We want a robot that carries dishes from the kitchen to the tables and takes dirty plates back. Restaurant chains buy it through local dealers, who also service it, so a dealer's technician must be able to change the battery on site with hand tools, and shift a tray up or down a little. Plan for 1,500 a year. It's a mid-priced product: it stands among the guests and must look finished, but chains compare prices.

It needs four trays, 20 kg on each and 80 kg in all. Each should take a 400 x 300 mm serving tray and, as delivered, bowls 100 mm high. No tray should be above 1.2 m, and staff must see over the robot, so 1.55 m at most. Two people lift it into a van: under 70 kg. It runs at up to 0.83 m/s, turns round on the spot in an 800 mm aisle with 100 mm left on each side, climbs 5 degree ramps and 6 mm sills, and works a 12 hour day, rolling about 30% of it. Floors are tiled and often wet. It must notice chair legs, glass and table edges, stop within 0.5 m from full speed on the level whatever the software does, and stay put on a ramp without power. Staff must still be able to push a dead one aside. It has to pass the usual 10 degree tilt test however it's loaded, and a litre of spilled soup mustn't reach the electronics.

It charges on our existing dock: 29.2 V at 7 A through two contacts, 108 and 138 mm above the floor, with an infrared beacon at 170 mm. We do assembly, wiring and testing ourselves. Around us are shops for machining, sheet metal, welding, castings, extrusions, plastics, rubber, printing, painting and circuit boards, and the usual robot component dealers.

**Design reasoning**

**What the dining room fixes**

I budget 60 kg for the robot, so 140 kg (1,373 N) laden. A 5 degree ramp then pulls with 1,373 x sin 5° = 120 N. Rolling drag is about 2%, 27 N, and gaining 0.5 m/s² takes 70 N. The hard cases are a full robot on a ramp, an empty one being leaned on, and a wet floor.

**Decisions**

1. **A round base.** It is 500 mm across, 534 over the bumper. The tray corners sweep most: √(146² + 100²) + 104 = 281 mm radius, which leaves 119 mm on each side of an 800 mm aisle. A 500 mm square base would sweep 707 mm and leave 46.

2. **A column at each end of the trays.** One rear column would take 785 N at about 0.2 m, 157 N·m, and the trays would nod. Each column has two 20 x 40 aluminium profiles. Two folded steel rails under each tray join front to rear, with two screws 25 mm apart at each end, so that rails and uprights form a stiff ladder. Spacers stand ready one 25 mm step away, and a tray moves there with its eight carrier screws.

3. **Thin trays with steel in them.** The ABS floor is 7.5 mm deep with its ribs, to save headroom. Two 20 x 4 mm C45 bars carry the overhanging sides. With half the load over the bars' ends on one side, each bar sees 49 N x 95 mm over 53 mm³, or 87 MPa.

4. **Drive wheels on rockers.** Wheels fixed to the base would hang free in a hollow between the casters. Wheels pressed down by springs alone don't follow the payload: a steady laden climb takes 147 N, which at a friction of 0.5 needs 294 N on the tyres. Springs that strong would take half of an empty robot's 589 N off its casters. So each wheel shares a solid arm with a front caster. The tyre stands 95 mm behind the pivot and the trailing caster touches 48 mm ahead, so the tyre takes 48/143, a third, of whatever the pivot carries. A 13 N spring adds a little grip for the empty robot. The pivot is 175 mm up, which shortens the lever by which braking tips the frame, so the tyres unload before the rear casters lift.

5. **Hub motors with spring-applied brakes.** A wheel needs 97 N x 0.085 / 2 = 4.1 N·m on the level and about 9 up the ramp. The motor gives 5 rated and 15 peak. A geared motor inboard would take the servo driver's place between the arms. Two brakes of 6.5 N·m would hold 153 N against the ramp's 120, which is too little to spare, so each gives 10 N·m and the pair holds 20/0.085 = 235 N. At the same pressure that takes a brake 96 mm across instead of 82: 6.5 x (48³ - 30³)/(41³ - 26³) = 10.6 N·m. It clears the rib inside the skirt by 8 mm at rest and 6 at full bump. Bearings are 6203, and a collar on the axle sets the track. A dowel and a diamond pin at each joint set the wheels parallel.

6. **A hand release without current.** An electric release is useless on a flat battery. A knob in the lidar's slot pulls both brake levers through Bowden cables and locks out. Its switch keeps the drive disabled meanwhile.

7. **Battery low, behind the rear skirt.** The dock's 29.2 V suits eight lithium iron phosphate cells: 25.6 V x 25 Ah = 640 Wh in 5.5 kg. Lead-acid at 35 Wh/kg would weigh 18 kg and break the 70 kg limit.

8. **Different eyes for different obstacles.** A lidar in a slot round the front sees legs over more than 230 degrees. Of two depth cameras, the lower looks up at table edges and the upper looks down at the floor ahead. Three twin ultrasonic sensors see glass, and a contact strip in the bumper is the last resort.

9. **Stopping in hardware.** One contact of the stop button cuts the drive relay and the brakes' supply; the other opens their return and the driver's enable. The button sits on a steel bracket that runs inside the head to the front uprights, so a slap doesn't load the plastic.

10. **A deck that holds soup.** The cover under the lowest tray has a well 21 mm deep. Foam tape seals its edge and bonded washers seal its screws.

**Making it, at 1,500 a year**

- Skirts, column shells, covers, head, deck and trays: moulded ABS. Thermoformed skins would need bosses, laps and screw wells added by hand. Each large moulding opens along one direction, and holes that face elsewhere are drilled in jigs.
- Plates, walls, rails and brackets: laser cut steel (aluminium for the head bracket), folded where needed, with clinch nuts in the 2 mm sheet. This volume doesn't call for press tools.
- Arms and blocks: sawn 6061 bar, drilled and reamed in jigs. Only the axle saddle is milled.
- Pivot pins and spring caps: turned. Bumper: pressed EPDM. Mats: die cut silicone.
- Bought: motors, casters, battery, driver, computers, screens, sensors, buttons, bushes.

**Putting it together**

1. Rear casters, bumper stays and servo driver go under the base plate. Forks, arms with motors, front casters and springs follow.
2. Walls, sensor bracket and shelf with its electronics go on.
3. The upper plate arrives with the four uprights and their T-nuts, set with a gauge bar.
4. Spacers, straps, head bracket and stop bracket follow. Cables cross the lidar slot behind its back wall and climb inside the columns.
5. Inner covers, the lowest rails, column shells and deck go on, then head and trays.
6. Front skirt, battery drawer and rear skirt close the base. Motor cables leave through the hollow axles, with slack for the arms.

For service, four screws free the rear skirt and four more the battery drawer. Each tray's lights have their own plug.

**Check against the brief**

- Payload: met for the bars, which see 175 MPa with all 20 kg over their ends on one side, against about 340 for C45; the rails' bending and twist have to be worked out; tower sway, estimated at 5.5 Hz laden, to be tested.
- Serving tray 400 x 300: met; the floor is 493 mm wide, and 375 mm deep between the columns.
- Bowls of 100 mm: met; 118 mm at the tightest place, under the top tray's rail ends.
- Top tray: met, 1,054 mm at its fence. Height: met, 1,370 mm.
- Mass: not shown yet. 60 kg is the budget; the pieces are estimated nearer 64 kg, which leaves 6 for the wiring and the feet. Those have to be added up, and the robot weighed. At 64 kg the laden loads here rise by 3%.
- Aisle: met, 119 mm each side. With the axles 25 mm forward the robot turns about a point off its middle and sweeps √(146² + 125²) + 104 = 296 mm, which leaves 104.
- Speed: met; 560 degrees a second on a 170 mm tyre is 0.83 m/s.
- Ramp: holding force met, 235 N against 120; torque within the peak, but a steady climb takes 6.2 N·m a wheel against 5 rated, so how long a ramp the motors bear without overheating has to be worked out; grip missed on wet tiles for now, and to be tested. The tyres carry an estimated 30% of the weight, 412 N, so a steady climb asks for a friction of 147/412 = 0.36, which wet tiles may not give. Merely standing there takes 120/412 = 0.29, and more with the nose downhill, where the brakes' pull unloads the tyres. The axles must move 25 mm forward toward the pivots, since the frame tips over the pivots and those can't move back. That puts at best 412 x 143/118 = 499 N on the tyres, so a climb asks for 0.29; the braking and room for the outer bumper stays have to be worked out.
- Sill: missed on wet tiles, and to be tested. At a crawl I estimate 335 N for 7 mm against the motors' 353 N. That takes a friction of 335/412 = 0.81, and still 335/499 = 0.67 with the axles moved, so the controller takes sills with a run. At 0.3 m/s the robot brings 140 x 0.3²/2 = 6.3 J, but lifting all of it by 7 mm takes 1,373 x 0.007 = 9.6 J. The motors must add the rest between one axle and the next; whether wet tyres can, or the run must be faster, has to be worked out, and whether the bowls bear the jolt has to be tested.
- Stop in 0.5 m: 0.83² / (2 x 235/140) = 0.21 m plus the brakes' closing time, if the tyres grip; to be tested. Whether such a stop, which asks for a friction of at least 235/412 = 0.57, slides or tips the robot has to be tested too. Down a ramp brakes of 6.5 N·m would leave only 33 N over; these leave 235 - 120 = 115 N, and ramps are driven at 0.5 m/s.
- 12 hours: not shown yet. With all screens on, 38 W waiting and 74 W rolling would average 49 W, and 580 usable Wh would last 11.8 h. So the rear monitor, 8 W, sleeps while the robot waits, and wakes only when the speakers need its amplifier: 580/(49 - 0.7 x 8) = 13.4 h. Once the pack has lost a tenth, that falls to 12.0 h, and the day also takes half an hour on the dock in a lull, which gives 25.6 x 7 / 2 = 90 Wh. That allows (522 + 90)/12 = 51 W, against the 43 counted. But the listed devices alone take 37.5 of the 38 W, so converter losses, tray lights and the idle servo driver must be measured and fit into the difference.
- Tilt: missed for now, and to be tested, since there is little to spare. The casters stand as far out as they can swivel, yet about 35 N at the head may rock an empty robot. That is the price of the narrow base. Fixed feet near the skirt must catch it before it goes over; their clearance over sills and ramps has to be worked out.
- Noticing chair legs, glass and table edges: a sensor is fitted for each; to be tested.
- Pushing a dead robot: with the hand release out, about 27 N of drag is left when laden; the knob's pull against both brakes' springs is still to be had from the motor's maker.
- Soup: the well holds about 2 litres; sealing to be tested, also at the gaps round the spacers in the inner covers.
- Wet floors: the servo driver hangs unshielded 64 mm above them, so it needs a splash guard or sealed ports, which aren't in the model yet.
- Dock: met, strips at 108 and 138 mm, receiver at 170.
- Battery change and tray shift: met with hand tools. The lowest tray has a ready step only upward, the top one only downward.
- Price: not costed; moulds and bought units have to be quoted before release.
- Looks: moulded skins hide the frame, and the column shells are painted; to be judged on a first sample.

One more weak spot is the stop bracket. A 250 N slap gives an estimated 180 MPa at its worst corner, which soft DC01 may not bear without a set, so the bracket is S235, which bears 235 MPa. That is 1.3 times an estimate, so it still needs a proof load.

The model that follows doesn't have the feet, the moved axles or the servo driver's splash protection yet, and I hold its release for them.

design.py (build123d, millimetres) builds the pieces and their assembly, and ends with product, the parts list, where each made piece names the folder of its shop programs. Part 1 of 4:

FILE: design.py
"""Four-tray restaurant delivery robot: a round base on two hub motors and four casters, two columns, four trays, a face.

The robot faces -y, so its left is +x. The base's axis is the z axis.
"""

import math
from functools import cache
from itertools import accumulate

from build123d import *


X, Y, Z = Vector(1, 0, 0), Vector(0, 1, 0), Vector(0, 0, 1)
UP = (Align.CENTER, Align.CENTER, Align.MIN)
DOWN = (Align.CENTER, Align.CENTER, Align.MAX)
SIDES = (1, -1)
FAR = 600  # beyond every shell
CLEAR = {3: 3.4, 4: 4.5, 5: 5.5, 6: 6.6, 10: 10.5}  # ISO 273
CLINCH = {3: (4.2, 6.3, 1.5), 4: (5.4, 7.9, 2), 5: (6.4, 8.7, 2)}  # self-clinching nuts: hole, body, height
STANDOFF_HOLE = CLINCH[3][0]

# Mouldings
WALL, COLUMN_WALL, COVER_WALL = 3, 3.5, 2.5
DRAFT, SEAM = 1, 0.8
INSIDE_R, ROOT_R = WALL / 2, 0.8  # inside corners: between two walls; at ribs, bosses and the floors of screw wells
SHUT_OFF = 3  # degrees at least, where a mould's halves shut on each other
LAP, LAP_PLAY, LAP_TAPER = 6, 0.2, 0.3  # the tongues that cross the side seams
BOSS = (7, 2.8)  # outside and pilot, for 3.5 thread-forming screws
SMALL_BOSS = (6, 2.3)  # for 2.9 thread-forming screws

# Skirt
BASE_R, SKIRT_Z = 250, 24
SLOT_FLOOR, SLOT_ROOF, SLOT_BEVEL = 212, 255, (10, 5)
SLOT_COVE = 2  # between the slot's back wall and its floor and roof
SLOT_APEX, SLOT_END = (33, -138), (BASE_R, -20)  # the slot's V-shaped back wall
BELT_TOP, LEDGE_SLOPE, RIM_SLOPE, RIM_GAP = 288, 50, 10, 1.2  # the skirts end under the columns' rim, so that each slides off alone
NOTCH_Z, NOTCH_HALF, NOTCH_FLARE = 173, 46, 33
NOTCH_BACK, NOTCH_TILT, NOTCH_SILL = -230, 24, 40
EYES = ((-28, 11), (2, 11), (27, 11))  # x and diameter: the depth camera's projector, colour lens and infrared lens
LOWER_EYE_Z = 185
STRIP_Z, STRIP_H, STRIP_START, STRIP_END = 188, 18, 72, 76  # starts in mm from the middle, ends in degrees from the front
SONAR_Z, SONAR_ANGLES = 272, (-55, 0, 55)
SONAR_SIZE, SONAR_PITCH, SONAR_HOLE, SONAR_CAN = (53, 24), 26, 19, 16
BUTTON_X, BUTTON_Z, BUTTON_HOLE, BUTTON_BODY = 205, 230, 19, 30
RELEASE_ROD, RELEASE_PULL, BOWDEN = 6, 10, 5  # the brakes' pull knob and its cables
BUMPER_H, BUMPER_OUT, BUMPER_WALL = 24, 17, 4
SKIRT_SCREW_X, SKIRT_SCREW_Z, SKIRT_WELL = 122, (170, 276), 10  # screws at the rear, pegs at the front
SLOT_SCREW_Y, SLOT_SCREW_Z = -78, 233  # the front skirt's screws are driven through the lidar's slot
SKIRT_LAPS, SKIRT_RIB = ((28, 94), (106, 164), (168, 224), (228, 283)), (240.5, 100, 2)  # inner radius, height and root of a rib round the base plate
DOCK_Y, DOCK_Z, DOCK_POCKET = 238, 138, (124, 104)  # the charging pocket
CONTACT, CONTACT_Z, CONTACT_SCREW_X, CONTACT_SINK = (100, 16, 4), (108, 138), 38, 9  # for ISO 10642 M4
CONTACT_SLEEVE, CONTACT_WASHER, CONTACT_NUT = (4.3, 7), (4.3, 12, 1), (7, 3.2)  # strip, sleeve, washer and nut are clamped metal on metal
RECEIVER_Z, RECEIVER_D = 170, 10
VENT, VENT_X, VENT_Z = (56, 3.5), 52, range(218, 259, 8)

# Columns
RING_R, RING_TOP, RING_OPEN = 245, 368, 238
RING_LAPS, RING_SCREW, RING_LUG = ((300, 322), (331, 352)), (229, 10), (222, 20, 2)  # the lug's inner edge, seat and thickness
COLUMN_HALF, COLUMN_IN = 124, 194.5
FLARE_R, EDGE_R = 46, 14
FLARE_TOP = RING_TOP + FLARE_R + 10
BLEND = (360, 520)  # where the round ring turns into the flatter column
FRONT_PLAN = ((0, 248), (50, 246.5), (92, 238), (131, 213.5), (163, 177), (183, 137), (192, 94), (195, 45), (197, -16))
REAR_PLAN = ((0, 248), (45, 247.5), (90, 246.5), (135, 241), (176, 213), (207, 163), (229, 107), (241, 48), (244.5, -16))
REAR_TOP, REAR_CORNER = 1045, 30
NECK_Z, NECK_R, NECK_ANGLE = 1130, 60, 37
SCOOP_Z, SCOOP_HALF, SCOOP_TIP = 499, 58, (134, 528)
SCOOP_BACK, SCOOP_TILT = (-238, 509), 14
UPPER_EYE_Z, UPPER_EYES = 531, ((-28, 11), (2, 7), (27, 11))
COVER_Z, COVER_JOINT, COVER_RIBS, COVER_WELL = 358, 1095, (-110, -44, 44, 110), 9
FRONT_STRAPS, REAR_STRAPS, HEAD_STRAP = (480, 750), (500, 930), 1120
STRAP, REAR_JOGGLE, SHELL_SCREW_X, COVER_SCREW_X = (212, 20), 20, 96, 24
MONITOR, MONITOR_ACTIVE, MONITOR_Z, MONITOR_Y = (210, 360, 9), (194, 344), 720, 240  # 15.6 inch
MONITOR_SCREW, MONITOR_LENS = (92, 187), (206, 356, 2)
SPEAKER, SPEAKER_AT, SPEAKER_SCREW, SPEAKER_Y, SPEAKER_TAB = (30, 70, 14), (18, 987), 40, 238, 3
GRILLE, GRILLE_Z = (22, 3), range(-24, 25, 8)

# Head
CHIN, FACE_SLOPE, HEAD_REAR = (-248, 1204), 32, -18
HEAD_HALF, HEAD_CORNER, CHEEK_END = 195, 32, -52
THROAT_Z, THROAT_R, JAW_SLOPE, NAPE_R = 1172, 45, 27, 30  # the head's underside
CROWN, CROWN_INSET = 12, 20
FACE_MID, LENS, LENS_FULL = 131, (158, 94, 2), 2.4  # up the slope from the chin; half axes and thickness; 2 would be an ellipse
SCREEN, SCREEN_CASE, SCREEN_SCREW = (217, 136), (232, 150, 9), (122, 48)  # 10.1 inch, 16:10
EAR_X, EAR_UP, EAR_R, EAR_SUNK, EAR_HALF, EAR_DISH, EAR_SCREW = 91, 236, 53, 22, 14, 1.6, 18
HEAD_PLATE, HEAD_SCREW = 36, (138, (-20, 70))  # under the face
NAPE_SCREW, NAPE_TAB, HEAD_WINDOW = (95, 1288), -24, (83, 55)  # the window's half width, and its start up the face
STOP_Z, STOP_HOLE, STOP_OPENING, USB_X, USB_HOLE = 1306, 22.3, 41, 125, (17, 10)  # the head's back slides over the stop button's mushroom
STOP_SEAT, STOP_WEB, STOP_LIP = HEAD_REAR - COVER_WALL - 0.5, 36, 14  # the stop bracket's face, the height of its flat and the depth of its lips
STOP_FOOT, STOP_SCREW_Z, STOP_PLAY = (1148, 1193), (1156, 1185), 1.5  # where its legs lie on the uprights
ANDROID, ANDROID_Y, ANDROID_SCREW, ANDROID_STANDOFF = (120, 90), -12, (55, 40), 8
ANTENNA_AT = (130, 1322)

# Deck
DECK_GAP, DECK_SEAL, SEAL_WASHER = 1.4, (2, 4), (4.1, 9, 1)  # foam tape round the edge, squeezed by 30%; washers under the screws
DECK_R, DECK_LOW, DECK_Z, DECK_TOP, DECK_BEVEL = RING_OPEN - DECK_GAP, 361, 367, 375, 12
WELL = ((168, 135), (220, 45))
WELL_DEPTH, WELL_SLOPE, DECK_LIFT = 21, 30, 20  # lifted so far, the deck slides out between the ring and the lowest carriers
DECK_FRONT_SCREW = (170, -44)
DECK_REAR_SCREW = (72, 100)
DECK_SCREWS = [(s * x, y) for x, y in (DECK_FRONT_SCREW, DECK_REAR_SCREW) for s in SIDES]

# Trays
TRAY, TRAY_CORNER = (500, 408), 104
TRAY_RIM, TRAY_FENCE, TRAY_FLOOR, TRAY_BEVEL = 10.5, 17, 7.5, (1.2, 3)
TRAY_LEVELS = (441, 635, 864, 1037)
TRAY_BAY = (COLUMN_HALF + 2, COLUMN_IN - 3.5)  # half width and y of the bays that the columns stand in
TRAY_SCREW, RIB_W, RIB_PITCH = (104, 150), 2, (52, 30)
TRAY_BAR, TRAY_BAR_Y = (430, 20, 4), 120  # steel under the overhanging sides
MAT_T, MAT_INSET = 2, WALL + 1.5
TRAY_COVE = 1  # between floor and rim, in the gap round the mat
LIGHT, LIGHT_X = (12, 110, 5.5), 238  # the lights under the side edges
LIGHT_BOARD, LIGHT_SKIN, LIGHT_NOTCH, LEAD_CHANNEL = (100, 8, 1), 1.2, 6, 8  # the notch passes a JST SH plug, 5 x 2.9

# Frame
THIN, THICK = 2, 5  # sheet; the inside radius of a bend is one thickness
PLATE_R, PLATE_Z, PLATE_T, PLATE_FLAT = 238, 95, 10, 222
FLOOR = PLATE_Z + PLATE_T
WALL_X, WALL_Y, WALL_TOP = 100, 190, 321
UPPER_TOP = WALL_TOP + THICK
WALL_FOOT_X, WALL_FOOT_Y, WALL_HEAD_X, WALL_HEAD_Y = 86, (-150, -50, 50, 150), 112, (-150, 0, 150)
STAY_W, STAY_PLAY, STAY_SCREW, STAY_ANGLES = 36, 1.5, (10, 212), (-57, -6, 6, 57)  # they back the skirt behind the bumper
HAND_HOLE, HAND_HOLE_AT, HATCH, HATCH_Y = (90, 56, 12), (88, 270), (130, 240, 20), 20  # to reach the main board's plugs
SIDE_GROMMETS, PLATE_GROMMET, GROMMET_HOLE, GROMMET_BORE = ((20, 280), (158, 270)), (140, 128), 26, 20
UPRIGHT, UPRIGHT_X, UPRIGHT_Y = (40, 20), 58, 202  # 20 x 40 profile, slot 6
UPRIGHT_Z, UPRIGHT_TOP = 264, (1195, 1034)
T_SLOT = (6.2, 1.8, 11, 6.5)  # mouth, lip, width, depth
SLOT_X, UPRIGHT_SIDE = UPRIGHT_X + 10, UPRIGHT_X + UPRIGHT[0] / 2
UPRIGHT_SCREWS = [(x, z) for x in (UPRIGHT_X - 10, SLOT_X) for z in (274, 300)]
RISER_Z = 288  # where the cables pass into the columns
SPACER, SPACER_THREADS, SPACER_HOLE = (10, 10), (5, 7), 13  # across flats and length; male and female thread; its hole in the covers
TRAY_STEP, CARRIER_PLAY = 25, 0.25  # a tray can be set a step higher or lower; the screws draw a carrier's ends up to the spacers
CARRIER_X, CARRIER_HALF, CARRIER_Y = 80, 120, UPRIGHT_Y - SPACER[1] - CARRIER_PLAY
CARRIER_ROWS, CARRIER_WEB, CARRIER_HAUNCH = (13, 13 + TRAY_STEP), (24, 45), (30, 90)  # under the tray; the web's depth in the middle and at the ends
CARRIER_Z = [level - drop for level in TRAY_LEVELS for drop in CARRIER_ROWS]
SPARE_Z = [level - CARRIER_ROWS[0] + TRAY_STEP for level in TRAY_LEVELS[:-1]] + [level - CARRIER_ROWS[1] - TRAY_STEP for level in TRAY_LEVELS[1:]]  # spacers stand ready there
TRAY_SOCKET, TRAY_SOCKET_DROP, TRAY_SOCKET_DEPTH, TRAY_PLUG = (8, 10), 36, 11, (5, 6, 7)  # the lights' sockets in the rear cover
SHELF_Z, SHELF_Y, SHELF_SCREW_Y, SHELF_PLAY = 211, (-85, 180), (-55, 140), 0.25
DRAWER_TOP, DRAWER_SCREW_Z, DRAWER_LIP, DRAWER_GRIP = 236, (128, 222), 22, (90, 26, 12)
HEAD_UPRIGHT_Z = (HEAD_STRAP, 1175)

# Running gear
WHEEL_R, WHEEL_W, TRACK = 85, 45, 380
AXLE_D, AXLE_FLAT, AXLE_END, AXLE_COLLAR = 17, 7, 80, 22
ARM_X, ARM_W, ARM_Z, ARM_H = 135, 45, 125, 25
PIVOT_Y, PIVOT_Z, PIN_D = -95, 175, 12  # each arm is a rocker: the drive wheel behind its pivot, a caster ahead of it. The pivot lies high, so that braking unloads the tyre and not the rear casters
BLOCK_L, BLOCK_H, BLOCK_SCREW, BLOCK_DOWEL = 44, 45, 16, 14  # the pivot block on the arm
NOSE_Y, NOSE_L, NOSE_SCREW, NOSE_PLAY = -135, 25, 13, (4, 7.5)
ARM_NOSE, ARM_TAIL, GUIDE_HOLE, LEAD_IN = NOSE_Y - NOSE_L / 2, 80, 17, 0.5
BUSH = (14, 12, 20, 1)  # outside, length, flange, flange thickness
FORK_W, FORK_L, FORK_H, FORK_SCREW = ARM_W + 2 * BUSH[3] + 2 * THICK + 1, 35, PIVOT_Z - FLOOR + 15, 12
DOWEL, FORK_DOWEL, SADDLE_DOWEL = (6, 14), 11, 16  # ISO 2338 m6; a dowel and a diamond pin at each joint set the wheels parallel
DIAMOND_H, DIAMOND_LAND, DIAMOND_FLANK, DIAMOND_SHANK = 7, 1, 30, (4.01, 6)  # DIN 6321 C, head 6 g6 and shank 4 n6
PRESS_HOLES, SLIP_HOLE = (DOWEL[0], 3.98), DOWEL[0] + 0.03  # H7 for the dowel, and reamed under for the shank; in the slip holes the diamond takes up 0.1 of pitch each way
SADDLE, CLAMP_SCREW, CLAMP_GAP, CAP_W, CAP_T = ARM_W, (11, 15), 0.5, 40, PLATE_T
SPRING_Y, SPRING_D, SPRING_WIRE, SPRING_FITTED, SPRING_FREE, SPRING_COILS = 62, 30, 2.2, 50, 62, 10  # 1.1 N/mm, 13 N: more grip for the empty robot
BUFFER, GUIDE_BOLT = (24, 8), 120
SPRING_CAP = (34, 4, 22, 38.5)  # flange, its thickness, nose, its length
FRONT_CASTER, REAR_CASTER = (62, -163), (104, 150)  # as far out as they can swivel
CASTER_R, CASTER_TRAIL, CASTER_H, CASTER_STEM = 37.5, 20, 78, 10
CASTER_SPACER, CASTER_WASHER, CASTER_EDGE = 15, (10.5, 20, 2), 12.5  # under the base plate at the rear; the steel round a front caster's stem

# Electrics
BATTERY, BATTERY_Y, BATTERY_PLAY, BATTERY_TAB = (150, 215, 100), -129.5, 0.5, (40, 15)
BATTERY_Z, BATTERY_PLUG = FLOOR + THIN, (-46, 75)
PAD, PAD_Y, PAD_CORNER = (90, 140, 6), -10, 8
LIDAR_W, LIDAR_Y, LIDAR_Z, LIDAR_SCREW = 64, -169, 165, (24, 20)
CAMERA, CAMERA_SCREW, CAMERA_GAP = (72, 20, 16), 14, 2
CAMERA_SEAT = CAMERA[2] - 4  # where its screws bear
SENSOR_FOOT, SENSOR_WEB = (62, -165), -133.5
DRIVER, DRIVER_Y, DRIVER_SCREW = (150, 97, 31), 56, (71, 35)  # it hangs under the base plate, which cools it and keeps spills off
DRIVER_PORTS, DRIVER_PORT = {"left": (22, -1), "right": (-22, -1), "supply": (-40, 1), "link": (40, 1)}, (24, 8, 10)  # x and end; width, length and drop
MOTOR_NOTCH = (84, 12)  # the motor's cable rises into it at full bump
COMPUTER, COMPUTER_Y, COMPUTER_SCREW = (126, 110, 40), -23, (70, 40)
BOARD, BOARD_Y, BOARD_SCREW, STANDOFF = (176, 124, 1.6), 113, (82, 56), 10
BOARD_Z = SHELF_Z + STANDOFF
BOARD_HOLES = [(x * BOARD_SCREW[0], y * BOARD_SCREW[1]) for x in (-1, 0, 1) for y in SIDES]
FUSE_AT, FUSE_PEG = (-68, 33), 2.4  # the main fuse holder and its locating peg
SOCKETS = {  # on the main board, from its middle
    "battery": (-62, 52), "drive": (-22, 52), "battery link": (3.5, 38), "charge": (20, 52), "dock receiver": (38, 52), "monitor": (38, 38),
    **{f"tray {n}": (42 + 8 * n, 52) for n in range(1, 5)},
    "release": (-80, -38), "right sonar": (-80, -21), "right strip": (-80, -8), "right brake": (-79, 5), "bumper": (-68, -54), "stop": (-50, -54), "head": (-33, -54),
    "front sonar": (-16, -54), "computer": (18, -54), "computer link": (36, -54),
    "switch": (80, -38), "left sonar": (80, -21), "left strip": (80, -8), "left brake": (79, 5), "driver link": (80, 28),
}


def sin(degrees):
    return math.sin(math.radians(degrees))


def cos(degrees):
    return math.cos(math.radians(degrees))


def tan(degrees):
    return math.tan(math.radians(degrees))


def mirrored(points):
    """The points, then their mirror images across x = 0 in reverse order."""
    return [*points, *((-x, y) for x, y in reversed(points) if x)]


def corners(x, y):
    return [(i * x, j * y) for i in SIDES for j in SIDES]


def outline(points):
    """A face through corners (u, v) or (u, v, radius)."""
    with BuildSketch() as sketch:
        with BuildLine():
            Polyline(*(p[:2] for p in points), close=True)
        make_face()
        for u, v, radius in (p for p in points if len(p) == 3):
            fillet(sketch.vertices().sort_by_distance((u, v, 0))[0], radius)
    face = sketch.face()
    return face if face.normal_at().Z > 0 else -face


def block(x, y, z):
    """A box between three pairs of coordinates."""
    return Solid.make_box(abs(x[1] - x[0]), abs(y[1] - y[0]), abs(z[1] - z[0]), Plane((min(x), min(y), min(z))))


def across(points, half=FAR):
    """A side view (y, z), drawn out along x."""
    return Solid.extrude(Plane.YZ.offset(-half) * outline(points), (2 * half, 0, 0))


def upright(points, z0, z1):
    """A plan (x, y), drawn out along z."""
    return Solid.extrude(Plane.XY.offset(z0) * outline(points), (0, 0, z1 - z0))


def turned(points, angle=360):
    """A section (r, z), revolved about z."""
    return Solid.revolve(Plane.XZ * outline(points), angle, Axis.Z)


def rod(d, start, way, length, draft=0):
    """A cylinder from start along way; with a positive draft it widens as it goes."""
    plane = Plane(start, z_dir=way)
    return Solid.make_cone(d / 2, d / 2 + length * tan(draft), length, plane) if draft else Solid.make_cylinder(d / 2, length, plane)


def between(*sections):
    """A solid with straight sides from each face to the next."""
    return Solid.make_loft([face.outer_wire() for face in sections], ruled=True)


def pad(size, radius, z0, z1, draft=0):
    """A rounded rectangle of that size at z0, which widens by its draft on the way to z1."""
    more = abs(z1 - z0) * tan(draft)
    with BuildSketch(Plane.XY.offset(z0)) as first:
        RectangleRounded(*size, radius)
    with BuildSketch(Plane.XY.offset(z1)) as last:
        RectangleRounded(size[0] + 2 * more, size[1] + 2 * more, radius + more)
    return between(first.sketch.face(), last.sketch.face()) if draft else Solid.extrude(first.sketch.face(), (0, 0, z1 - z0))


def at_y(y):
    """The plane of a front view (x, z) at that y."""
    return Plane.XZ.offset(-y)


def seat(point, way):
    """The place of a screw or nut whose bearing face lies at point, with its head toward way."""
    return Location(Plane(Vector(point), z_dir=Vector(way)))


def boss(size, tip, way, length):
    """A drafted screw boss from its tip along way, with its pilot hole."""
    return rod(size[0], tip, way, length, DRAFT) - rod(size[1], tip, way, min(length, 11 * size[1]), -DRAFT * 0.55)


def blended(room, tools, radius=INSIDE_R):
    """The room in a moulding less these walls or bosses, rounded where they meet its skin. The floors of pilot holes stay as they are."""
    rest = room.cut(*tools)
    seams = Wire.combine(new_edges(room, *tools, combined=rest))
    return rest.fillet(radius, [edge for seam in seams if seam.length > 4 * BOSS[1] for edge in seam.edges()])


def round_end(solid, way, radius):
    """With the rim of its flat end toward way rounded."""
    return solid.fillet(radius, solid.faces().sort_by(Axis((0, 0, 0), way))[-1].edges())


def flange(edge, out, toward, length, height, t):
    """A square bend and its leg. edge: the middle of the sheet's edge, on the face that it folds toward; height: outside."""
    plane = Plane(edge, x_dir=out, z_dir=out.cross(toward))
    with BuildPart() as fold:
        with BuildSketch(plane):
            with BuildLine():
                RadiusArc((0, -t), (2 * t, t), -2 * t)
                Polyline((2 * t, t), (2 * t, height - t), (t, height - t), (t, t))
                RadiusArc((t, t), (0, 0), t)
                Line((0, 0), (0, -t))
            make_face()
        extrude(amount=length / 2, both=True)
    return fold.part


def folded(points, t):
    """The corners of a sheet's section: points run along one face, and the metal lies to their left."""
    points = [Vector(p) for p in points]
    ways = [(b - a).normalized() for a, b in zip(points, points[1:])]
    near, far = [], []
    for p, before, after in zip(points, [ways[0], *ways], [*ways, ways[-1]]):
        q, turn = p + Z.cross(before + after) * t / (1 + before.dot(after)), before.cross(after).Z
        near.append((p.X, p.Y, 2 * t if turn > 0 else t) if before != after else (p.X, p.Y))
        far.append((q.X, q.Y, t if turn > 0 else 2 * t) if before != after else (q.X, q.Y))
    return near + far[::-1]


def laps(r, wall, spans):
    """Tongues and recesses in the inner half of a wall, for a half that faces -y. They take turns, so that neither half can be pushed past the other."""
    def blade(x0, x1, y0, y1, z0, z1):
        view = lambda y, less: at_y(y) * outline([(x0 + less / 3, z0 + less), (x1 - less, z0 + less), (x1 - less, z1 - less), (x0 + less / 3, z1 - less)])
        return between(view(y0, 0), view(y1, LAP_TAPER))

    inner, middle, tongues, recesses = r - wall, r - wall / 2, [], []
    for k, (z0, z1) in enumerate(spans):
        tongue = blade(inner + 0.1, middle, -SEAM, LAP - SEAM / 2, z0, z1)
        recess = blade(inner - 1, middle + LAP_PLAY, 0, -LAP - SEAM, z0 - 1, z1 + 1)
        tongues.append(tongue.mirror(Plane.YZ) if k % 2 else tongue)
        recesses.append(recess if k % 2 else recess.mirror(Plane.YZ))
    return tongues, recesses


# ---------------------------------------------------------------- skirt

NOTCH = Plane((0, NOTCH_BACK, SLOT_FLOOR), x_dir=X, z_dir=(0, -cos(NOTCH_TILT), sin(NOTCH_TILT)))
LOWER_EYE = NOTCH.shift_origin(NOTCH.from_local_coords((0, (LOWER_EYE_Z - SLOT_FLOOR) / cos(NOTCH_TILT), 0)))
SLOT_RISE = (SLOT_END[1] - SLOT_APEX[1]) / (SLOT_END[0] - SLOT_APEX[0])
BUTTONS = [Plane((s * BUTTON_X, SLOT_APEX[1] + (BUTTON_X - SLOT_APEX[0]) * SLOT_RISE, BUTTON_Z), z_dir=(s * SLOT_RISE, -1, 0)) for s in SIDES]
SONARS = [Rot(Z=angle) * Location(Plane((0, -BASE_R, SONAR_Z), x_dir=X, z_dir=-Y)) for angle in SONAR_ANGLES]
SKIRT_SCREWS = [(s * SKIRT_SCREW_X, z) for s in SIDES for z in SKIRT_SCREW_Z]
SLOT_SCREWS = [(s * SKIRT_SCREW_X, SLOT_SCREW_Z) for s in SIDES]
DOCK = Plane((0, DOCK_Y, DOCK_Z), x_dir=-X, z_dir=Y)
CONTACT_SCREWS = [(s * CONTACT_SCREW_X, z) for z in CONTACT_Z for s in SIDES]


def ledge_z(r):
    return BELT_TOP + (BASE_R - r) * tan(LEDGE_SLOPE)


def rim_z(r):
    return ledge_z(RING_R) + (RING_R - r) * tan(RIM_SLOPE)


def drum():
    """The base's outside. Its lower and upper rims slope, for draft."""
    top = RING_R - 10
    return turned([(0, SKIRT_Z + 2), (BASE_R - 10, SKIRT_Z - 2), (BASE_R, SKIRT_Z), (BASE_R, BELT_TOP, 4), (RING_R, rim_z(RING_R)), (top, rim_z(top)), (0, rim_z(top))])


def drum_room():
    r, top, drop = BASE_R - WALL, RING_R - WALL, WALL / cos(LEDGE_SLOPE)
    tip, z, root = SKIRT_RIB
    rib = [(r, z - root / 2, ROOT_R), (tip, z - root / 3), (tip, z + root / 3), (r, z + root / 2, ROOT_R)]
    return turned([(0, 0), (r, 0), *rib, (r, ledge_z(r) - drop, INSIDE_R), (top, ledge_z(top) - drop), (top, 320), (0, 320)])


def skirt_laps():
    return laps(BASE_R, WALL, SKIRT_LAPS)


def camera_notch(wall=0):
    """The lower camera's notch; with wall, what it takes from the inside."""
    def view(y):
        rise = (y + BASE_R) * tan(NOTCH_SILL) - 1.3 * wall
        z, half = NOTCH_Z + rise, NOTCH_HALF + rise * tan(NOTCH_FLARE) - (y + BASE_R) * tan(NOTCH_TILT) + 1.3 * wall
        return at_y(y) * outline(mirrored([(half, z), (half + (SLOT_FLOOR + 8 - z) * tan(NOTCH_FLARE), SLOT_FLOOR + 8)]))

    with BuildPart() as notch:
        add(between(view(-BASE_R - 6), view(NOTCH_BACK + 10)) & NOTCH * block((-FAR, FAR), (-100, 100), (-wall, 100)))
        fillet(notch.edges().filter_by(lambda e: e.center().Y > -BASE_R - 5 and e.center().Z < SLOT_FLOOR), INSIDE_R + wall)
    return notch.part


def slot_mouth(wall=0):
    """Floor, bevelled lip, roof and V-shaped back wall of the lidar's slot; with wall, what they take from the inside."""
    floor, roof, rise, back = SLOT_FLOOR - wall, SLOT_ROOF + wall, BASE_R * tan(DRAFT * 0.6), wall * math.hypot(1, SLOT_RISE)
    lip = BASE_R - SLOT_BEVEL[0] - wall / 4
    on_back = lambda p: p.Y > SLOT_APEX[1] + back + max(abs(p.X) - SLOT_APEX[0], 0) * SLOT_RISE - 0.1 and abs(p.X) < BASE_R
    with BuildPart() as slot:
        add(across([(-BASE_R - 10, floor), (0, floor + rise), (0, roof - rise), (-BASE_R - 10, roof)]))
        add(turned([(lip - SLOT_BEVEL[0], floor + SLOT_BEVEL[1]), (lip + 2 * SLOT_BEVEL[0], floor - 2 * SLOT_BEVEL[1]), (lip + 2 * SLOT_BEVEL[0], roof - 10), (lip - SLOT_BEVEL[0], roof - 10)]))
        add(upright(mirrored([(SLOT_APEX[0], SLOT_APEX[1] + back), (SLOT_END[0] + 20, SLOT_END[1] + 20 * SLOT_RISE + back), (SLOT_END[0] + 20, -300)]), 100, 300), mode=Mode.INTERSECT)
        fillet(slot.edges().filter_by(Axis.Z, reverse=True).filter_by(lambda e: on_back(e.center())), SLOT_COVE + wall)
    return slot.part


def slot_wells(wall=0):
    return [round_end(rod(SKIRT_WELL + 1.6 * wall, (x, SLOT_SCREW_Y - WALL + wall, z), -Y, 22, DRAFT), Y, ROOT_R) for x, z in SLOT_SCREWS]


@cache
def lidar_slot(wall=0):
    """The lidar's slot, the lower camera's notch and the wells of the two screws; with wall, what they take from the inside."""
    with BuildPart() as slot:
        add([slot_mouth(wall), camera_notch(wall)])
        add(slot_wells(wall))
        if wall:
            fillet(slot.edges(Select.NEW), ROOT_R)
            fillet(slot.edges().sort_by_distance((0, NOTCH_BACK, SLOT_FLOOR))[0], INSIDE_R)
    return slot.part


def lidar_gate():
    """The gap in the slot's floor and back wall through which the lidar passes as the skirt slides on."""
    half, end = LIDAR_W / 2 + 0.5, SLOT_APEX[1] + 12
    return upright(mirrored([(half, LIDAR_Y - half), (half + (end - LIDAR_Y + half) * tan(SHUT_OFF), end)]), SLOT_FLOOR - 10, SLOT_ROOF - 1.5)


def strip_windows():
    low, high, lean = STRIP_Z - STRIP_H / 2, STRIP_Z + STRIP_H / 2, 5 * tan(20)
    band = Rot(Z=-90) * turned([(BASE_R - 5, low + lean), (BASE_R + 5, low - lean), (BASE_R + 5, high + lean), (BASE_R - 5, high - lean)], STRIP_END)
    view = lambda y, x: at_y(y) * outline([(x - 12 * tan(NOTCH_FLARE), STRIP_Z - 12), (FAR, STRIP_Z - 12), (FAR, STRIP_Z + 12), (x + 12 * tan(NOTCH_FLARE), STRIP_Z + 12)])
    window = band & between(view(-BASE_R - 10, STRIP_START - 1), view(0, STRIP_START + 10))
    return [window, window.mirror(Plane.YZ)]


def front_skirt_pegs():
    """They enter the walls' front flanges."""
    return [boss(BOSS, (x, 2 * THIN - WALL_Y, z), -Y, 44) & rod(2 * BASE_R - WALL, (0, 0, 0), Z, 400) for x, z in SKIRT_SCREWS]


def slot_screw_holes():
    return [rod(CLEAR[4], (x, SLOT_SCREW_Y + 1, z), -Y, WALL + 2) for x, z in SLOT_SCREWS]


def front_skirt_holes():
    """Start, way and diameter of each drilled hole."""
    holes = [(LOWER_EYE.from_local_coords((x, 0, 0)), -LOWER_EYE.z_dir, d) for x, d in EYES]
    holes += [((place * Pos(s * SONAR_PITCH / 2, 0)).position, -Plane(place).z_dir, SONAR_HOLE) for place in SONARS for s in SIDES]
    holes += [(plane.origin, -plane.z_dir, BUTTON_HOLE) for plane in BUTTONS]
    return [*holes, (Vector(0, -BASE_R, SKIRT_Z + BUMPER_H / 2), Y, 6)]


def front_skirt_room():
    return blended(blended(drum_room(), [lidar_slot(WALL)]), front_skirt_pegs(), ROOT_R)


def make_front_skirt():
    with BuildPart() as skirt:
        add(drum() - lidar_slot())
        add(front_skirt_room(), mode=Mode.SUBTRACT)
        add(block((-FAR, FAR), (-SEAM / 2, FAR), (0, FAR)), mode=Mode.SUBTRACT)
        tongues, recesses = skirt_laps()
        add(tongues)
        add([lidar_gate(), *strip_windows(), *slot_screw_holes(), *recesses], mode=Mode.SUBTRACT)
        add([rod(d, at - way * 6, way, 12) for at, way, d in front_skirt_holes()], mode=Mode.SUBTRACT)
    return skirt.part


def rear_skirt_hollows(wall=0):
    """The charging pocket and the wells of the four screws; with wall, what they take from the inside."""
    pocket = DOCK * pad((DOCK_POCKET[0] + 2 * wall, DOCK_POCKET[1] + 2 * wall), 10 + wall, -wall, 20, 10)
    wells = [rod(SKIRT_WELL + 1.6 * wall, (x, WALL_Y + WALL - wall, z), Y, 45, DRAFT) for x, z in SKIRT_SCREWS]
    return [round_end(pocket, -Y, INSIDE_R + wall), *(round_end(well, -Y, ROOT_R) for well in wells)]


def rear_skirt_room():
    return blended(drum_room(), rear_skirt_hollows(WALL), ROOT_R)


def rear_skirt_windows():
    """Screw holes, the contact sleeves' holes and the vents."""
    holes = [rod(CLEAR[4], (x, WALL_Y - 1, z), Y, WALL + 2) for x, z in SKIRT_SCREWS]
    holes += [rod(CONTACT_SLEEVE[1] + 0.3, (x, DOCK_Y + 1, z), -Y, WALL + 2) for x, z in CONTACT_SCREWS]
    return holes + [Plane((s * VENT_X, BASE_R - 20, z), x_dir=X, z_dir=Y) * pad(VENT, 1.5, 0, 25, DRAFT) for s in SIDES for z in VENT_Z]


def make_rear_skirt():
    """The service cover: with its four screws out it slides off, and the battery's drawer lies behind it."""
    with BuildPart() as skirt:
        add(drum().cut(*rear_skirt_hollows()))
        add(rear_skirt_room(), mode=Mode.SUBTRACT)
        add(block((-FAR, FAR), (-FAR, SEAM / 2), (0, FAR)), mode=Mode.SUBTRACT)
        tongues, recesses = ([Rot(Z=180) * lap for lap in kind] for kind in skirt_laps())
        add(tongues)
        add([*rear_skirt_windows(), *recesses, rod(RECEIVER_D, (0, DOCK_Y + 1, RECEIVER_Z), -Y, WALL + 2)], mode=Mode.SUBTRACT)
    return skirt.part

STRIP_ARC = (math.degrees(math.asin((STRIP_START - 8) / BASE_R)), STRIP_END + 2)
STRIP_LENS = (2, STRIP_H + 4)


def make_strip_lens():
    """Opal diffuser, bent hot; it lies behind a window of the skirt."""
    with BuildPart() as lens:
        with BuildSketch(Plane.XZ):
            with Locations((BASE_R - WALL - STRIP_LENS[0] / 2, 0)):
                Rectangle(*STRIP_LENS)
        revolve(axis=Axis.Z, revolution_arc=STRIP_ARC[1] - STRIP_ARC[0])
    return lens.part


def make_strip_lamp():
    with BuildPart() as tape:
        with BuildSketch(Plane.XZ):
            with Locations((BASE_R - WALL - STRIP_LENS[0] - 1.5, 0)):
                Rectangle(3, 10)
        revolve(axis=Axis.Z, revolution_arc=STRIP_ARC[1] - STRIP_ARC[0])
    return tape.part


def make_sonar_bezel():
    """Its origin lies on the belt's surface, z outward."""
    with BuildPart() as bezel:
        add(pad((SONAR_SIZE[0] - 0.4, SONAR_SIZE[1] - 0.4), SONAR_SIZE[1] / 2 - 0.4, 2, -3, 3))
        add(rod(2 * BASE_R + 3, (0, -20, -BASE_R), Y, 40), mode=Mode.INTERSECT)
        add(rod(2 * BASE_R, (0, -20, -BASE_R), Y, 40), mode=Mode.SUBTRACT)
        add([rod(SONAR_HOLE - 0.4, (s * SONAR_PITCH / 2, 0, -3), Z, 3.2, DRAFT) for s in SIDES])
        add([rod(SONAR_CAN, (s * SONAR_PITCH / 2, 0, -4), Z, 8) for s in SIDES], mode=Mode.SUBTRACT)
    return bezel.part


def bumper_groove():
    low, high, out = SKIRT_Z + BUMPER_WALL, SKIRT_Z + BUMPER_H - BUMPER_WALL, BASE_R + BUMPER_OUT - BUMPER_WALL
    groove = turned([(BASE_R - 5, low - 0.5), (out, low + 0.5, 2), (out, high - 0.5, 2), (BASE_R - 5, high + 0.5)])
    return groove & upright(mirrored([(BASE_R - 1, 0), (BASE_R - 4, -BASE_R - BUMPER_OUT)]), 0, 100)


def bumper_outside():
    out, top = BASE_R + BUMPER_OUT, SKIRT_Z + BUMPER_H
    with BuildPart() as bumper:
        add(Rot(Z=180) * turned([(BASE_R, SKIRT_Z), (out, SKIRT_Z + 1, 6), (out, top - 1, 6), (BASE_R, top)], 180))
        fillet(bumper.edges().filter_by(lambda e: abs(e.center().Y) < 0.01 and abs(e.center().X) > BASE_R + 1), 5)
    return bumper.part


def make_bumper():
    with BuildPart() as bumper:
        add(bumper_outside())
        add(bumper_groove(), mode=Mode.SUBTRACT)
    return bumper.part


def make_bumper_switch():
    out, z = BASE_R + BUMPER_OUT - BUMPER_WALL - 0.5, SKIRT_Z + BUMPER_H / 2
    with BuildPart() as strip:
        add(Rot(Z=200) * turned([(BASE_R, z - 6), (out, z - 6, 4), (out, z + 6, 4), (BASE_R, z + 6)], 140))
    return strip.part


def charging_strip_blank():
    with BuildPart() as strip:
        with BuildSketch():
            RectangleRounded(*CONTACT[:2], 4)
        extrude(amount=CONTACT[2])
    return strip.part


def make_charging_strip():
    with BuildPart() as strip:
        add(charging_strip_blank())
        with Locations(*((s * CONTACT_SCREW_X, 0, CONTACT[2]) for s in SIDES)):
            CounterSinkHole(CLEAR[4] / 2, CONTACT_SINK / 2, counter_sink_angle=90)
    return strip.part


# ---------------------------------------------------------------- column shells: both are drawn facing -y, and the rear one is turned round

RIM = Plane((0, *CHIN), x_dir=X, z_dir=(0, -sin(FACE_SLOPE), cos(FACE_SLOPE)))  # where the black head cover meets the white shell
FACE = Plane(RIM.from_local_coords((0, FACE_MID, CROWN)), x_dir=X, z_dir=RIM.z_dir)
SCOOP = Plane((0, *SCOOP_BACK), x_dir=X, z_dir=(0, -cos(SCOOP_TILT), -sin(SCOOP_TILT)))
UPPER_EYE = SCOOP.shift_origin(SCOOP.from_local_coords((0, (UPPER_EYE_Z - SCOOP_BACK[1]) / cos(SCOOP_TILT), 0)))
MONITOR_SEAT = Plane((0, -MONITOR_Y, MONITOR_Z), x_dir=X, z_dir=-Y)
FRONT, REAR = (FRONT_PLAN, True), (REAR_PLAN, False)  # a column's plan, and whether it carries the head


def plan_curve(plan, share=1, inset=0):
    """A column's plan, that share of the way from the ring's circle."""
    points = [Vector(x, -y) for x, y in mirrored(plan[::-1])]
    angles = [-math.atan2(p.X, -p.Y) for p in points]
    points = [p.normalized() * (RING_R + share * (p.length - RING_R)) for p in points]
    curve = Edge.make_spline(points, parameters=angles)
    return Edge.make_spline([p + curve.tangent_at(p).cross(Z) * inset for p in points], parameters=angles) if inset else curve


def column_view(head, inset, y):
    """The front view of ring, flare, column and neck at depth y."""
    d = inset - (y + COLUMN_IN) * tan(DRAFT * 0.6)
    half = [(BASE_R + 20, BELT_TOP - 2 - inset), (BASE_R + 20, RING_TOP - d), (COLUMN_HALF - d, RING_TOP - d, FLARE_R + d)]
    if head:
        z = NECK_Z + (NECK_R + d) * tan((90 - NECK_ANGLE) / 2)
        half += [(COLUMN_HALF - d, z, NECK_R + d), (BASE_R - d, z + (BASE_R - COLUMN_HALF) * tan(NECK_ANGLE)), (BASE_R - d, 1390 + inset)]
    else:
        half += [(COLUMN_HALF - d, REAR_TOP - d, REAR_CORNER - d)]
    return at_y(y) * outline([*half, *((-p[0], *p[1:]) for p in reversed(half))])


@cache
def column_body(plan, head, inset=0):
    """Ring, column and head as one smooth solid; with an inset, the room inside it."""
    sections = []
    for z in range(280, 1401 if head else 1081, 40):
        t = min(max((z - BLEND[0]) / (BLEND[1] - BLEND[0]), 0), 1)
        curve = Pos(Z=z) * plan_curve(plan, t * t * (3 - 2 * t), inset)
        sections.append(Wire([curve, Edge.make_line(curve @ 1, curve @ 0)]))
    with BuildPart() as body:
        add(Solid.make_loft(sections))
        add(between(column_view(head, inset, -BASE_R - 10), column_view(head, inset, 4 + inset)), mode=Mode.INTERSECT)
        skin = body.faces().sort_by(SortBy.AREA).filter_by(lambda f: f.center().Y < -COLUMN_IN)[-1]
        fillet(skin.edges().filter_by(lambda e: e.center().Y < 0 and BELT_TOP < e.center().Z < 1380), EDGE_R - inset)
    return body.part.solid()


def behind_head(inset=0):
    """All that lies behind the column's inner face, under the head and behind it."""
    throat = THROAT_Z + inset * tan((90 - JAW_SLOPE) / 2)
    nape = throat + (HEAD_REAR + COLUMN_IN) * tan(JAW_SLOPE)
    jaw = [(-COLUMN_IN - inset, throat, THROAT_R + inset), (HEAD_REAR - inset, nape, NAPE_R - inset), (HEAD_REAR - inset, 1500)]
    return across([(-COLUMN_IN - inset, COVER_JOINT - 50), *jaw, (FAR, 1500), (FAR, COVER_JOINT - 50)])


def above_rim(lift=0):
    return RIM * block((-FAR, FAR), (-100, FAR), (lift, FAR))


def column_openings(head):
    """What is open behind a column shell: the tray side, the inside and other half of the ring, and the ledge under it."""
    r = RING_R - COLUMN_WALL - 4
    return [behind_head() + block((-FAR, FAR), (CHEEK_END, FAR), (NECK_Z, 1450)) if head else block((-FAR, FAR), (-COLUMN_IN, FAR), (COVER_JOINT - 100, 1500)),
            block((-FAR, FAR), (-COLUMN_IN, FAR), (FLARE_TOP, COVER_JOINT - 30)),
            rod(2 * RING_OPEN, (0, 0, 200), Z, FLARE_TOP - 190) - block((-FAR, FAR), (-FAR, -COLUMN_IN), (0, FAR)),
            block((-FAR, FAR), (-SEAM / 2, FAR), (0, FLARE_TOP + 5)),
            Rot(Z=90) * turned([(0, 100), (RING_R + 20, 100), (RING_R + 20, rim_z(RING_R + 20) + RIM_GAP), (r, rim_z(r) + RIM_GAP), (0, rim_z(r) + RIM_GAP)])]


def ring_lugs(end):
    """The lugs in the ring's two ends, as far as that y."""
    edge, flat, t = RING_LUG
    low, high, lean = UPPER_TOP, UPPER_TOP + t, (100 - flat) * tan(DRAFT * 0.6)
    lug = across([(end, low), (-flat, low), (-100, low - lean), (-100, high + lean), (-flat, high), (end, high)])
    lug &= upright([(edge, end), (edge - 1, -100), (BASE_R, -100), (BASE_R, end)], 0, FAR) & rod(2 * RING_R - COLUMN_WALL, (0, 0, 0), Z, FAR)
    return [lug, lug.mirror(Plane.YZ)]


def ring_fittings():
    """What is added to the ring's two ends, and what is taken from them: the laps, and a slotted lug that is screwed down on the upper plate."""
    x, y = RING_SCREW
    slot = pad((CLEAR[4], 2 * y + CLEAR[4]), 2, UPPER_TOP - 1, UPPER_TOP + RING_LUG[2] + 1)
    tongues, recesses = laps(RING_R, COLUMN_WALL, RING_LAPS)
    return [*(lug - Pos(s * x, 0) * slot for s, lug in zip(SIDES, ring_lugs(-SEAM / 2))), *tongues], recesses


def column_room(column):
    """The room in a column's shell, rounded at the roots of the ring's two lugs."""
    return blended(column_body(*column, COLUMN_WALL), ring_lugs(RING_LUG[1]), ROOT_R)


def scoop(wall=0):
    """The dimple and ledge at the upper depth camera."""
    def view(y):
        rise = y + FRONT_PLAN[0][1] - 1.4 * wall
        tip = SCOOP_TIP[1] - FRONT_PLAN[0][1] - SCOOP_BACK[0]
        return at_y(y) * outline(mirrored([(SCOOP_HALF, SCOOP_Z + rise), (SCOOP_TIP[0], tip + rise), (SCOOP_TIP[0], 640)]))

    with BuildPart() as dimple:
        add(between(view(-BASE_R - 10), view(-UPRIGHT_Y - 20)) & SCOOP * block((-FAR, FAR), (-100, 200), (-wall, 60)))
        back = dimple.faces().filter_by(SCOOP)[0]
        fillet(back.edges().filter_by(lambda e: e.center().Z < SCOOP_TIP[1]), COLUMN_WALL / 2 + wall)
    return dimple.part


def shell_bosses(levels, joggle=0):
    return [boss(BOSS, (s * SHELL_SCREW_X, -UPRIGHT_Y - joggle, z), -Y, 50) for z in levels for s in SIDES]


@cache
def front_outside():
    return column_body(*FRONT) - scoop() - above_rim()


@cache
def front_inside():
    """The room in the front shell, less its bosses."""
    room = blended(column_room(FRONT), [scoop(COLUMN_WALL)], COLUMN_WALL / 2)
    return blended(room, shell_bosses((*FRONT_STRAPS, HEAD_STRAP)), ROOT_R)


def upper_eye_holes():
    return [(UPPER_EYE.from_local_coords((x, 0, 0)), -UPPER_EYE.z_dir, d) for x, d in UPPER_EYES]


def make_front_shell():
    with BuildPart() as shell:
        add(front_outside())
        add(front_inside(), mode=Mode.SUBTRACT)
        for opening in column_openings(head=True):
            add(opening, mode=Mode.SUBTRACT)
        fittings, recesses = ring_fittings()
        add(fittings)
        add(recesses, mode=Mode.SUBTRACT)
        add([rod(d, at - way * 6, way, 14) for at, way, d in upper_eye_holes()], mode=Mode.SUBTRACT)
    return shell.part


def rear_windows():
    """The monitor's window with the recess for its lens, and the speakers' slots."""
    window = pad((MONITOR_ACTIVE[0] + 2, MONITOR_ACTIVE[1] + 2), 2, -1, 4, DRAFT) + pad((MONITOR_LENS[0] + 1, MONITOR_LENS[1] + 1), 6.5, WALL, 15, DRAFT)
    slots = [Plane((s * SPEAKER_AT[0], -SPEAKER_Y, SPEAKER_AT[1] + dz), x_dir=X, z_dir=-Y) * pad(GRILLE, 1.4, 0, 15, DRAFT) for s in SIDES for dz in GRILLE_Z]
    return [MONITOR_SEAT * window, *slots]


@cache
def rear_inside():
    """The room in the rear shell, less its bosses and the monitor's seat."""
    screen = [boss(SMALL_BOSS, (x, -MONITOR_Y + MONITOR[2] - 1, MONITOR_Z + z), -Y, 20) for x, z in corners(*MONITOR_SCREW)]
    sound = [boss(SMALL_BOSS, (x, SPEAKER_TAB - SPEAKER_Y, SPEAKER_AT[1] + z), -Y, 20) for x, z in corners(SPEAKER_AT[0], SPEAKER_SCREW)]
    frame = MONITOR_SEAT * pad((MONITOR[0] + 2, MONITOR[1] + 2), 8, 0, 15, DRAFT)
    return column_room(REAR).cut(*shell_bosses(REAR_STRAPS, REAR_JOGGLE), *screen, *sound, frame)


def make_rear_shell():
    with BuildPart() as shell:
        add(column_body(*REAR))
        add(rear_inside(), mode=Mode.SUBTRACT)
        for opening in column_openings(head=False):
            add(opening, mode=Mode.SUBTRACT)
        fittings, recesses = ring_fittings()
        add(fittings)
        add(recesses, mode=Mode.SUBTRACT)
        add(rear_windows(), mode=Mode.SUBTRACT)
    return shell.part


def make_monitor_lens():
    with BuildPart() as lens:
        with BuildSketch():
            RectangleRounded(*MONITOR_LENS[:2], 6)
        extrude(amount=MONITOR_LENS[2])
    return lens.part


def cover_pads(levels):
    """The pads by which a cover stands on the straps."""
    return [rod(10, (s * COVER_SCREW_X, THIN - UPRIGHT_Y, z), Y, UPRIGHT_Y - THIN - COLUMN_IN - 1, DRAFT) for z in levels for s in SIDES]

def cover_wells(levels, joggle=0, wall=0):
    """The shell's screws are driven through these from the tray side; with a wall, their outsides, which stand on the straps."""
    floor = THIN - UPRIGHT_Y - joggle + COVER_WALL - wall
    return [round_end(rod(COVER_WELL + 1.6 * wall, (s * SHELL_SCREW_X, floor, z), Y, -COLUMN_IN - floor, DRAFT), -Y, ROOT_R) for z in levels for s in SIDES]


def inner_cover(head, levels, joggle=0):
    """The tray side of a column. It has a hole for every spacer, so that it stays on when a tray is set or the shell comes off. The rear one takes the lights' sockets."""
    d, top = COLUMN_WALL + SEAM, COVER_JOINT - SEAM if head else REAR_TOP
    with BuildPart() as cover:
        extrude(column_view(head, d, -COLUMN_IN), amount=COVER_WALL, dir=-Y)
        add(block((-COLUMN_HALF - 6, COLUMN_HALF + 6), (-FAR, 0), (COVER_Z, top)), mode=Mode.INTERSECT)
        add([Plane((x, -COLUMN_IN - COVER_WALL, (RING_TOP + 30 + top - 40) / 2), x_dir=X, z_dir=-Y) * pad((1.5, top - RING_TOP - 70), 0.5, 2.5, 0, DRAFT) for x in COVER_RIBS])
        add([*cover_pads(levels), *cover_wells(levels, joggle, COVER_WALL)])
        back = cover.faces().filter_by(lambda f: f.normal_at().Y < -0.99).sort_by(SortBy.AREA)[-1]
        fillet([edge for root in back.inner_wires() for edge in root.edges()], ROOT_R)
        add(cover_wells(levels, joggle), mode=Mode.SUBTRACT)
        with BuildSketch(at_y(-COLUMN_IN)):
            with Locations(*((s * x, z) for x in (COVER_SCREW_X, SHELL_SCREW_X) for z in levels for s in SIDES)):
                Circle(CLEAR[4] / 2)
            with Locations(*((s * SLOT_X, z) for z in CARRIER_Z + SPARE_Z for s in SIDES)):
                Circle(SPACER_HOLE / 2)
            if not head:
                with Locations(*((0, level - TRAY_SOCKET_DROP) for level in TRAY_LEVELS)):
                    RectangleRounded(*TRAY_SOCKET, 1)
        extrude(amount=10 + joggle, mode=Mode.SUBTRACT)
    return cover.part


def make_front_cover():
    return inner_cover(True, FRONT_STRAPS)


def make_rear_cover():
    return inner_cover(False, REAR_STRAPS, REAR_JOGGLE)


# ---------------------------------------------------------------- head


def head_tail(wall=0):
    """The back of the head with its round corners, behind the white cheeks; with a wall, the room inside."""
    x, y, lean = HEAD_HALF - wall, CHEEK_END + SEAM - wall, 0.4
    plan = [(x, y), (x - lean, HEAD_REAR - wall, HEAD_CORNER - wall)]
    return upright([*plan, *((-p[0], *p[1:]) for p in reversed(plan))], NECK_Z, 1400 + wall) - behind_head(wall)


def head_back_blank():
    """The head's underside and back, before its holes."""
    with BuildPart() as back:
        add(behind_head(COVER_WALL) - behind_head())
        add(block((-FAR, FAR), (-FAR, CHEEK_END + SEAM), (COVER_JOINT, 1400)), mode=Mode.INTERSECT)
        add(column_body(*FRONT, COLUMN_WALL + SEAM), mode=Mode.INTERSECT)
        add(head_tail() - head_tail(COVER_WALL))
        add(above_rim(), mode=Mode.SUBTRACT)
        add(cover_pads([HEAD_STRAP]))
        add([rod(10, (s * NAPE_SCREW[0], NAPE_TAB, NAPE_SCREW[1]), Y, HEAD_REAR - NAPE_TAB - 1, DRAFT) for s in SIDES])
    return back.part


def head_back_holes():
    with BuildPart() as holes:
        with BuildSketch(at_y(0)):
            with Locations(*((s * COVER_SCREW_X, HEAD_STRAP) for s in SIDES), *((s * NAPE_SCREW[0], NAPE_SCREW[1]) for s in SIDES)):
                Circle(CLEAR[4] / 2)
            with Locations((0, STOP_Z)):
                Circle(STOP_OPENING / 2)
            with Locations((USB_X, STOP_Z)):
                RectangleRounded(*USB_HOLE, 1)
        extrude(amount=UPRIGHT_Y + 5)
    return holes.part


def make_head_back():
    with BuildPart() as back:
        add(head_back_blank())
        add(head_back_holes(), mode=Mode.SUBTRACT)
    return back.part


def crown_section(inset, z):
    """The head cover's outline at height z over the rim, in the face's coordinates."""
    plan = plan_curve(FRONT_PLAN)
    half = [(p.X, p.Y) for p in (plan @ (0.5 - k * 0.04) for k in range(11)) if p.Y < CHEEK_END - 15]
    half += [(HEAD_HALF - HEAD_CORNER * (1 - cos(a)), HEAD_REAR - HEAD_CORNER * (1 - sin(a))) for a in range(0, 91, 30)]
    rim = [Vector(x, (y - CHIN[0]) / cos(FACE_SLOPE) - FACE_MID) for x, y in mirrored([(0, half[0][1]), *half[1:]][::-1])]
    steps = [0, *accumulate((b - a).length for a, b in zip(rim, rim[1:]))]
    curve = Edge.make_spline(rim, tangents=[X, X], parameters=steps, scale=False)
    curve = Edge.make_spline([p + curve.tangent_at(p).cross(Z) * inset for p in rim], tangents=[X * (1 - inset / HEAD_CORNER)] * 2, parameters=steps, scale=False)
    return Pos(Z=z - CROWN) * Wire([curve, Edge.make_line(curve @ 1, curve @ 0)])


@cache
def crown(wall=0):
    """The head cover's dome; with a wall, the room inside it."""
    rows = [(wall + (CROWN_INSET - wall) * (1 - cos(a)) + 0.6 * sin(a), (CROWN - wall) * sin(a) - bool(wall) * cos(a)) for a in (0, 20, 40, 60, 80)]
    lift = (CROWN - wall) / rows[-1][1]
    return Solid.make_loft([crown_section(inset, z * lift) for inset, z in rows])


def oval(more, z0, z1):
    """The face lens's outline, that much larger, from z0 to z1."""
    full = lambda v: math.copysign(abs(v) ** (2 / LENS_FULL), v)
    with BuildPart() as disc:
        with BuildSketch(Plane.XY.offset(z0)):
            with BuildLine():
                Spline(*(((LENS[0] + more) * full(cos(a)), (LENS[1] + more) * full(sin(a))) for a in range(10, 360, 20)), periodic=True)
            make_face()
        extrude(amount=z1 - z0, dir=Z)
    return disc.part

EARS = [Pos(s * EAR_X, EAR_UP - FACE_MID) for s in SIDES]
EAR_SCREWS = [(s * EAR_X + t * EAR_SCREW, EAR_UP - FACE_MID + 2) for s in SIDES for t in SIDES]
HEAD_SCREWS = [(s * HEAD_SCREW[0], v) for s in SIDES for v in HEAD_SCREW[1]]
SCREEN_TOP = -LENS[2] - COVER_WALL


def head_cover_bosses():
    """Four posts down to the head bracket, and four studs for the touchscreen."""
    posts = [boss(BOSS, (x, y, -HEAD_PLATE), Z, HEAD_PLATE - LENS[2] - 0.2) for x, y in HEAD_SCREWS]
    return posts + [boss(SMALL_BOSS, (x, y, SCREEN_TOP - SCREEN_CASE[2]), Z, SCREEN_CASE[2] + 0.2) for x, y in corners(*SCREEN_SCREW)]


def head_cover_windows():
    window = oval(0.3, -LENS[2], 1) + pad((SCREEN[0] + 1, SCREEN[1] + 1), 2, SCREEN_TOP - 1, -1)
    return [window, *(rod(3.2, (x, y, 1), -Z, 5) for x, y in EAR_SCREWS)]


@cache
def head_cover_room():
    return crown(COVER_WALL) - oval(2, SCREEN_TOP, 0)


def make_head_cover():
    """Its origin is the middle of the face."""
    with BuildPart() as cover:
        add(crown())
        add(head_cover_room(), mode=Mode.SUBTRACT)
        add(head_cover_bosses())
        add(head_cover_windows(), mode=Mode.SUBTRACT)
    return cover.part


def make_face_lens():
    """Clear and unbroken, taped down all round; the touchscreen is bonded behind it."""
    with BuildPart() as lens:
        add(oval(0, 0, LENS[2]))
    return lens.part


def ear_body(section):
    """A section (r, y), revolved about an axis that lies under the face."""
    return Pos(Z=-EAR_SUNK) * Solid.revolve(outline(section), 360, Axis.Y)


def ear_outside():
    rim, floor = EAR_R - 12, 1 + EAR_DISH - EAR_HALF
    return ear_body([(0, floor), (rim - 8, floor, 12), (rim, 1 - EAR_HALF, 5), (EAR_R, 5 - EAR_HALF, 7), (EAR_R, EAR_HALF - 6, 8), (0, EAR_HALF + 2)])


def ear_inside():
    r, front = EAR_R - COVER_WALL, 2.5 + EAR_DISH - EAR_HALF
    room = ear_body([(0, front), (r, front + 1.5, 5), (r, EAR_HALF - 6 - COVER_WALL, 5), (0, EAR_HALF + 2 - COVER_WALL)])
    return room.cut(*(boss(SMALL_BOSS, (s * EAR_SCREW, 2, 0), Z, EAR_R) for s in SIDES))


def make_ear():
    with BuildPart() as ear:
        add(ear_outside())
        add(ear_inside(), mode=Mode.SUBTRACT)
        split(bisect_by=Plane.XY)
    return ear.part


# ---------------------------------------------------------------- deck


def well(wall=0):
    def plan(z, inset):
        (x0, y0), (x1, y1) = WELL
        slope = Vector(x1 - x0, y1 - y0).normalized()
        front, side = (x0 - inset * (1 - slope.X) / -slope.Y, y0 - inset), (x1 - inset, y1 - inset * (1 + slope.Y) / slope.X)
        return Pos(Z=z) * outline([(*p, 12 + wall) for p in mirrored([front, side, (side[0], -side[1]), (front[0], -front[1])])])
    inset = lambda z: (DECK_TOP - z) * tan(WELL_SLOPE) - wall / cos(WELL_SLOPE)
    return round_end(between(*(plan(z, inset(z)) for z in (DECK_TOP - WELL_DEPTH - wall, DECK_TOP + 1))), -Z, INSIDE_R + wall)


def deck_body(wall=0):
    """The deck's outside; with a wall, the room under it."""
    low, half = DECK_LOW - wall, COLUMN_IN - DECK_GAP - wall
    disc = turned([(0, low), (DECK_R - wall, low), (DECK_R - wall - 0.2, DECK_Z - wall / 2), (DECK_R - DECK_BEVEL - wall / 2, DECK_TOP - wall, 6 - wall), (0, DECK_TOP - wall)])
    return disc & across([(-half - 0.2, low - 1), (half + 0.2, low - 1), (half - 0.3, DECK_TOP + 5), (0.3 - half, DECK_TOP + 5)])


def deck_room():
    with BuildPart() as room:
        add(deck_body(WALL))
        fillet(room.edges().filter_by(lambda e: e.center().Z > DECK_LOW and (e.center().Z < DECK_Z or abs(e.center().Y) > WELL[0][1])), INSIDE_R)
    return room.part


def make_deck():
    with BuildPart() as deck:
        add(deck_body())
        add(deck_room(), mode=Mode.SUBTRACT)
        add(well(WALL) & block((-FAR, FAR), (-FAR, FAR), (0, DECK_TOP - WALL + 0.5)))
        fillet(deck.edges(Select.NEW), INSIDE_R)
        add(well(), mode=Mode.SUBTRACT)
        with Locations(*((x, y, DECK_TOP - WELL_DEPTH) for x, y in DECK_SCREWS)):
            Hole(CLEAR[4] / 2)
    return deck.part


def make_deck_seal():
    """Drawn at its free thickness. What passes it under the columns' flares falls outside the chassis"""
    with BuildPart() as seal:
        with BuildSketch(Plane.XY.offset(DECK_Z - DECK_SEAL[1] - 0.5)):
            for more, mode in ((DECK_SEAL[0], Mode.ADD), (-0.2, Mode.SUBTRACT)):
                with BuildSketch(mode=Mode.PRIVATE) as edge:
                    Circle(DECK_R + more)
                    Rectangle(FAR, 2 * (COLUMN_IN - DECK_GAP + more), mode=Mode.INTERSECT)
                add(edge.sketch, mode=mode)
        extrude(amount=DECK_SEAL[1])
    return seal.part


# ---------------------------------------------------------------- trays


def tray_corners(inset):
    (x, y), (bay_x, bay_y) = (TRAY[0] / 2 - inset, TRAY[1] / 2 - inset), TRAY_BAY
    quarter = [(bay_x + inset, bay_y - inset, 1 + inset), (bay_x + inset, y, max(4.5 - inset, 0.8)), (x, y, TRAY_CORNER - inset)]
    half = [*quarter, *((p[0], -p[1], p[2]) for p in reversed(quarter))]
    return [*half, *((-p[0], *p[1:]) for p in reversed(half))]
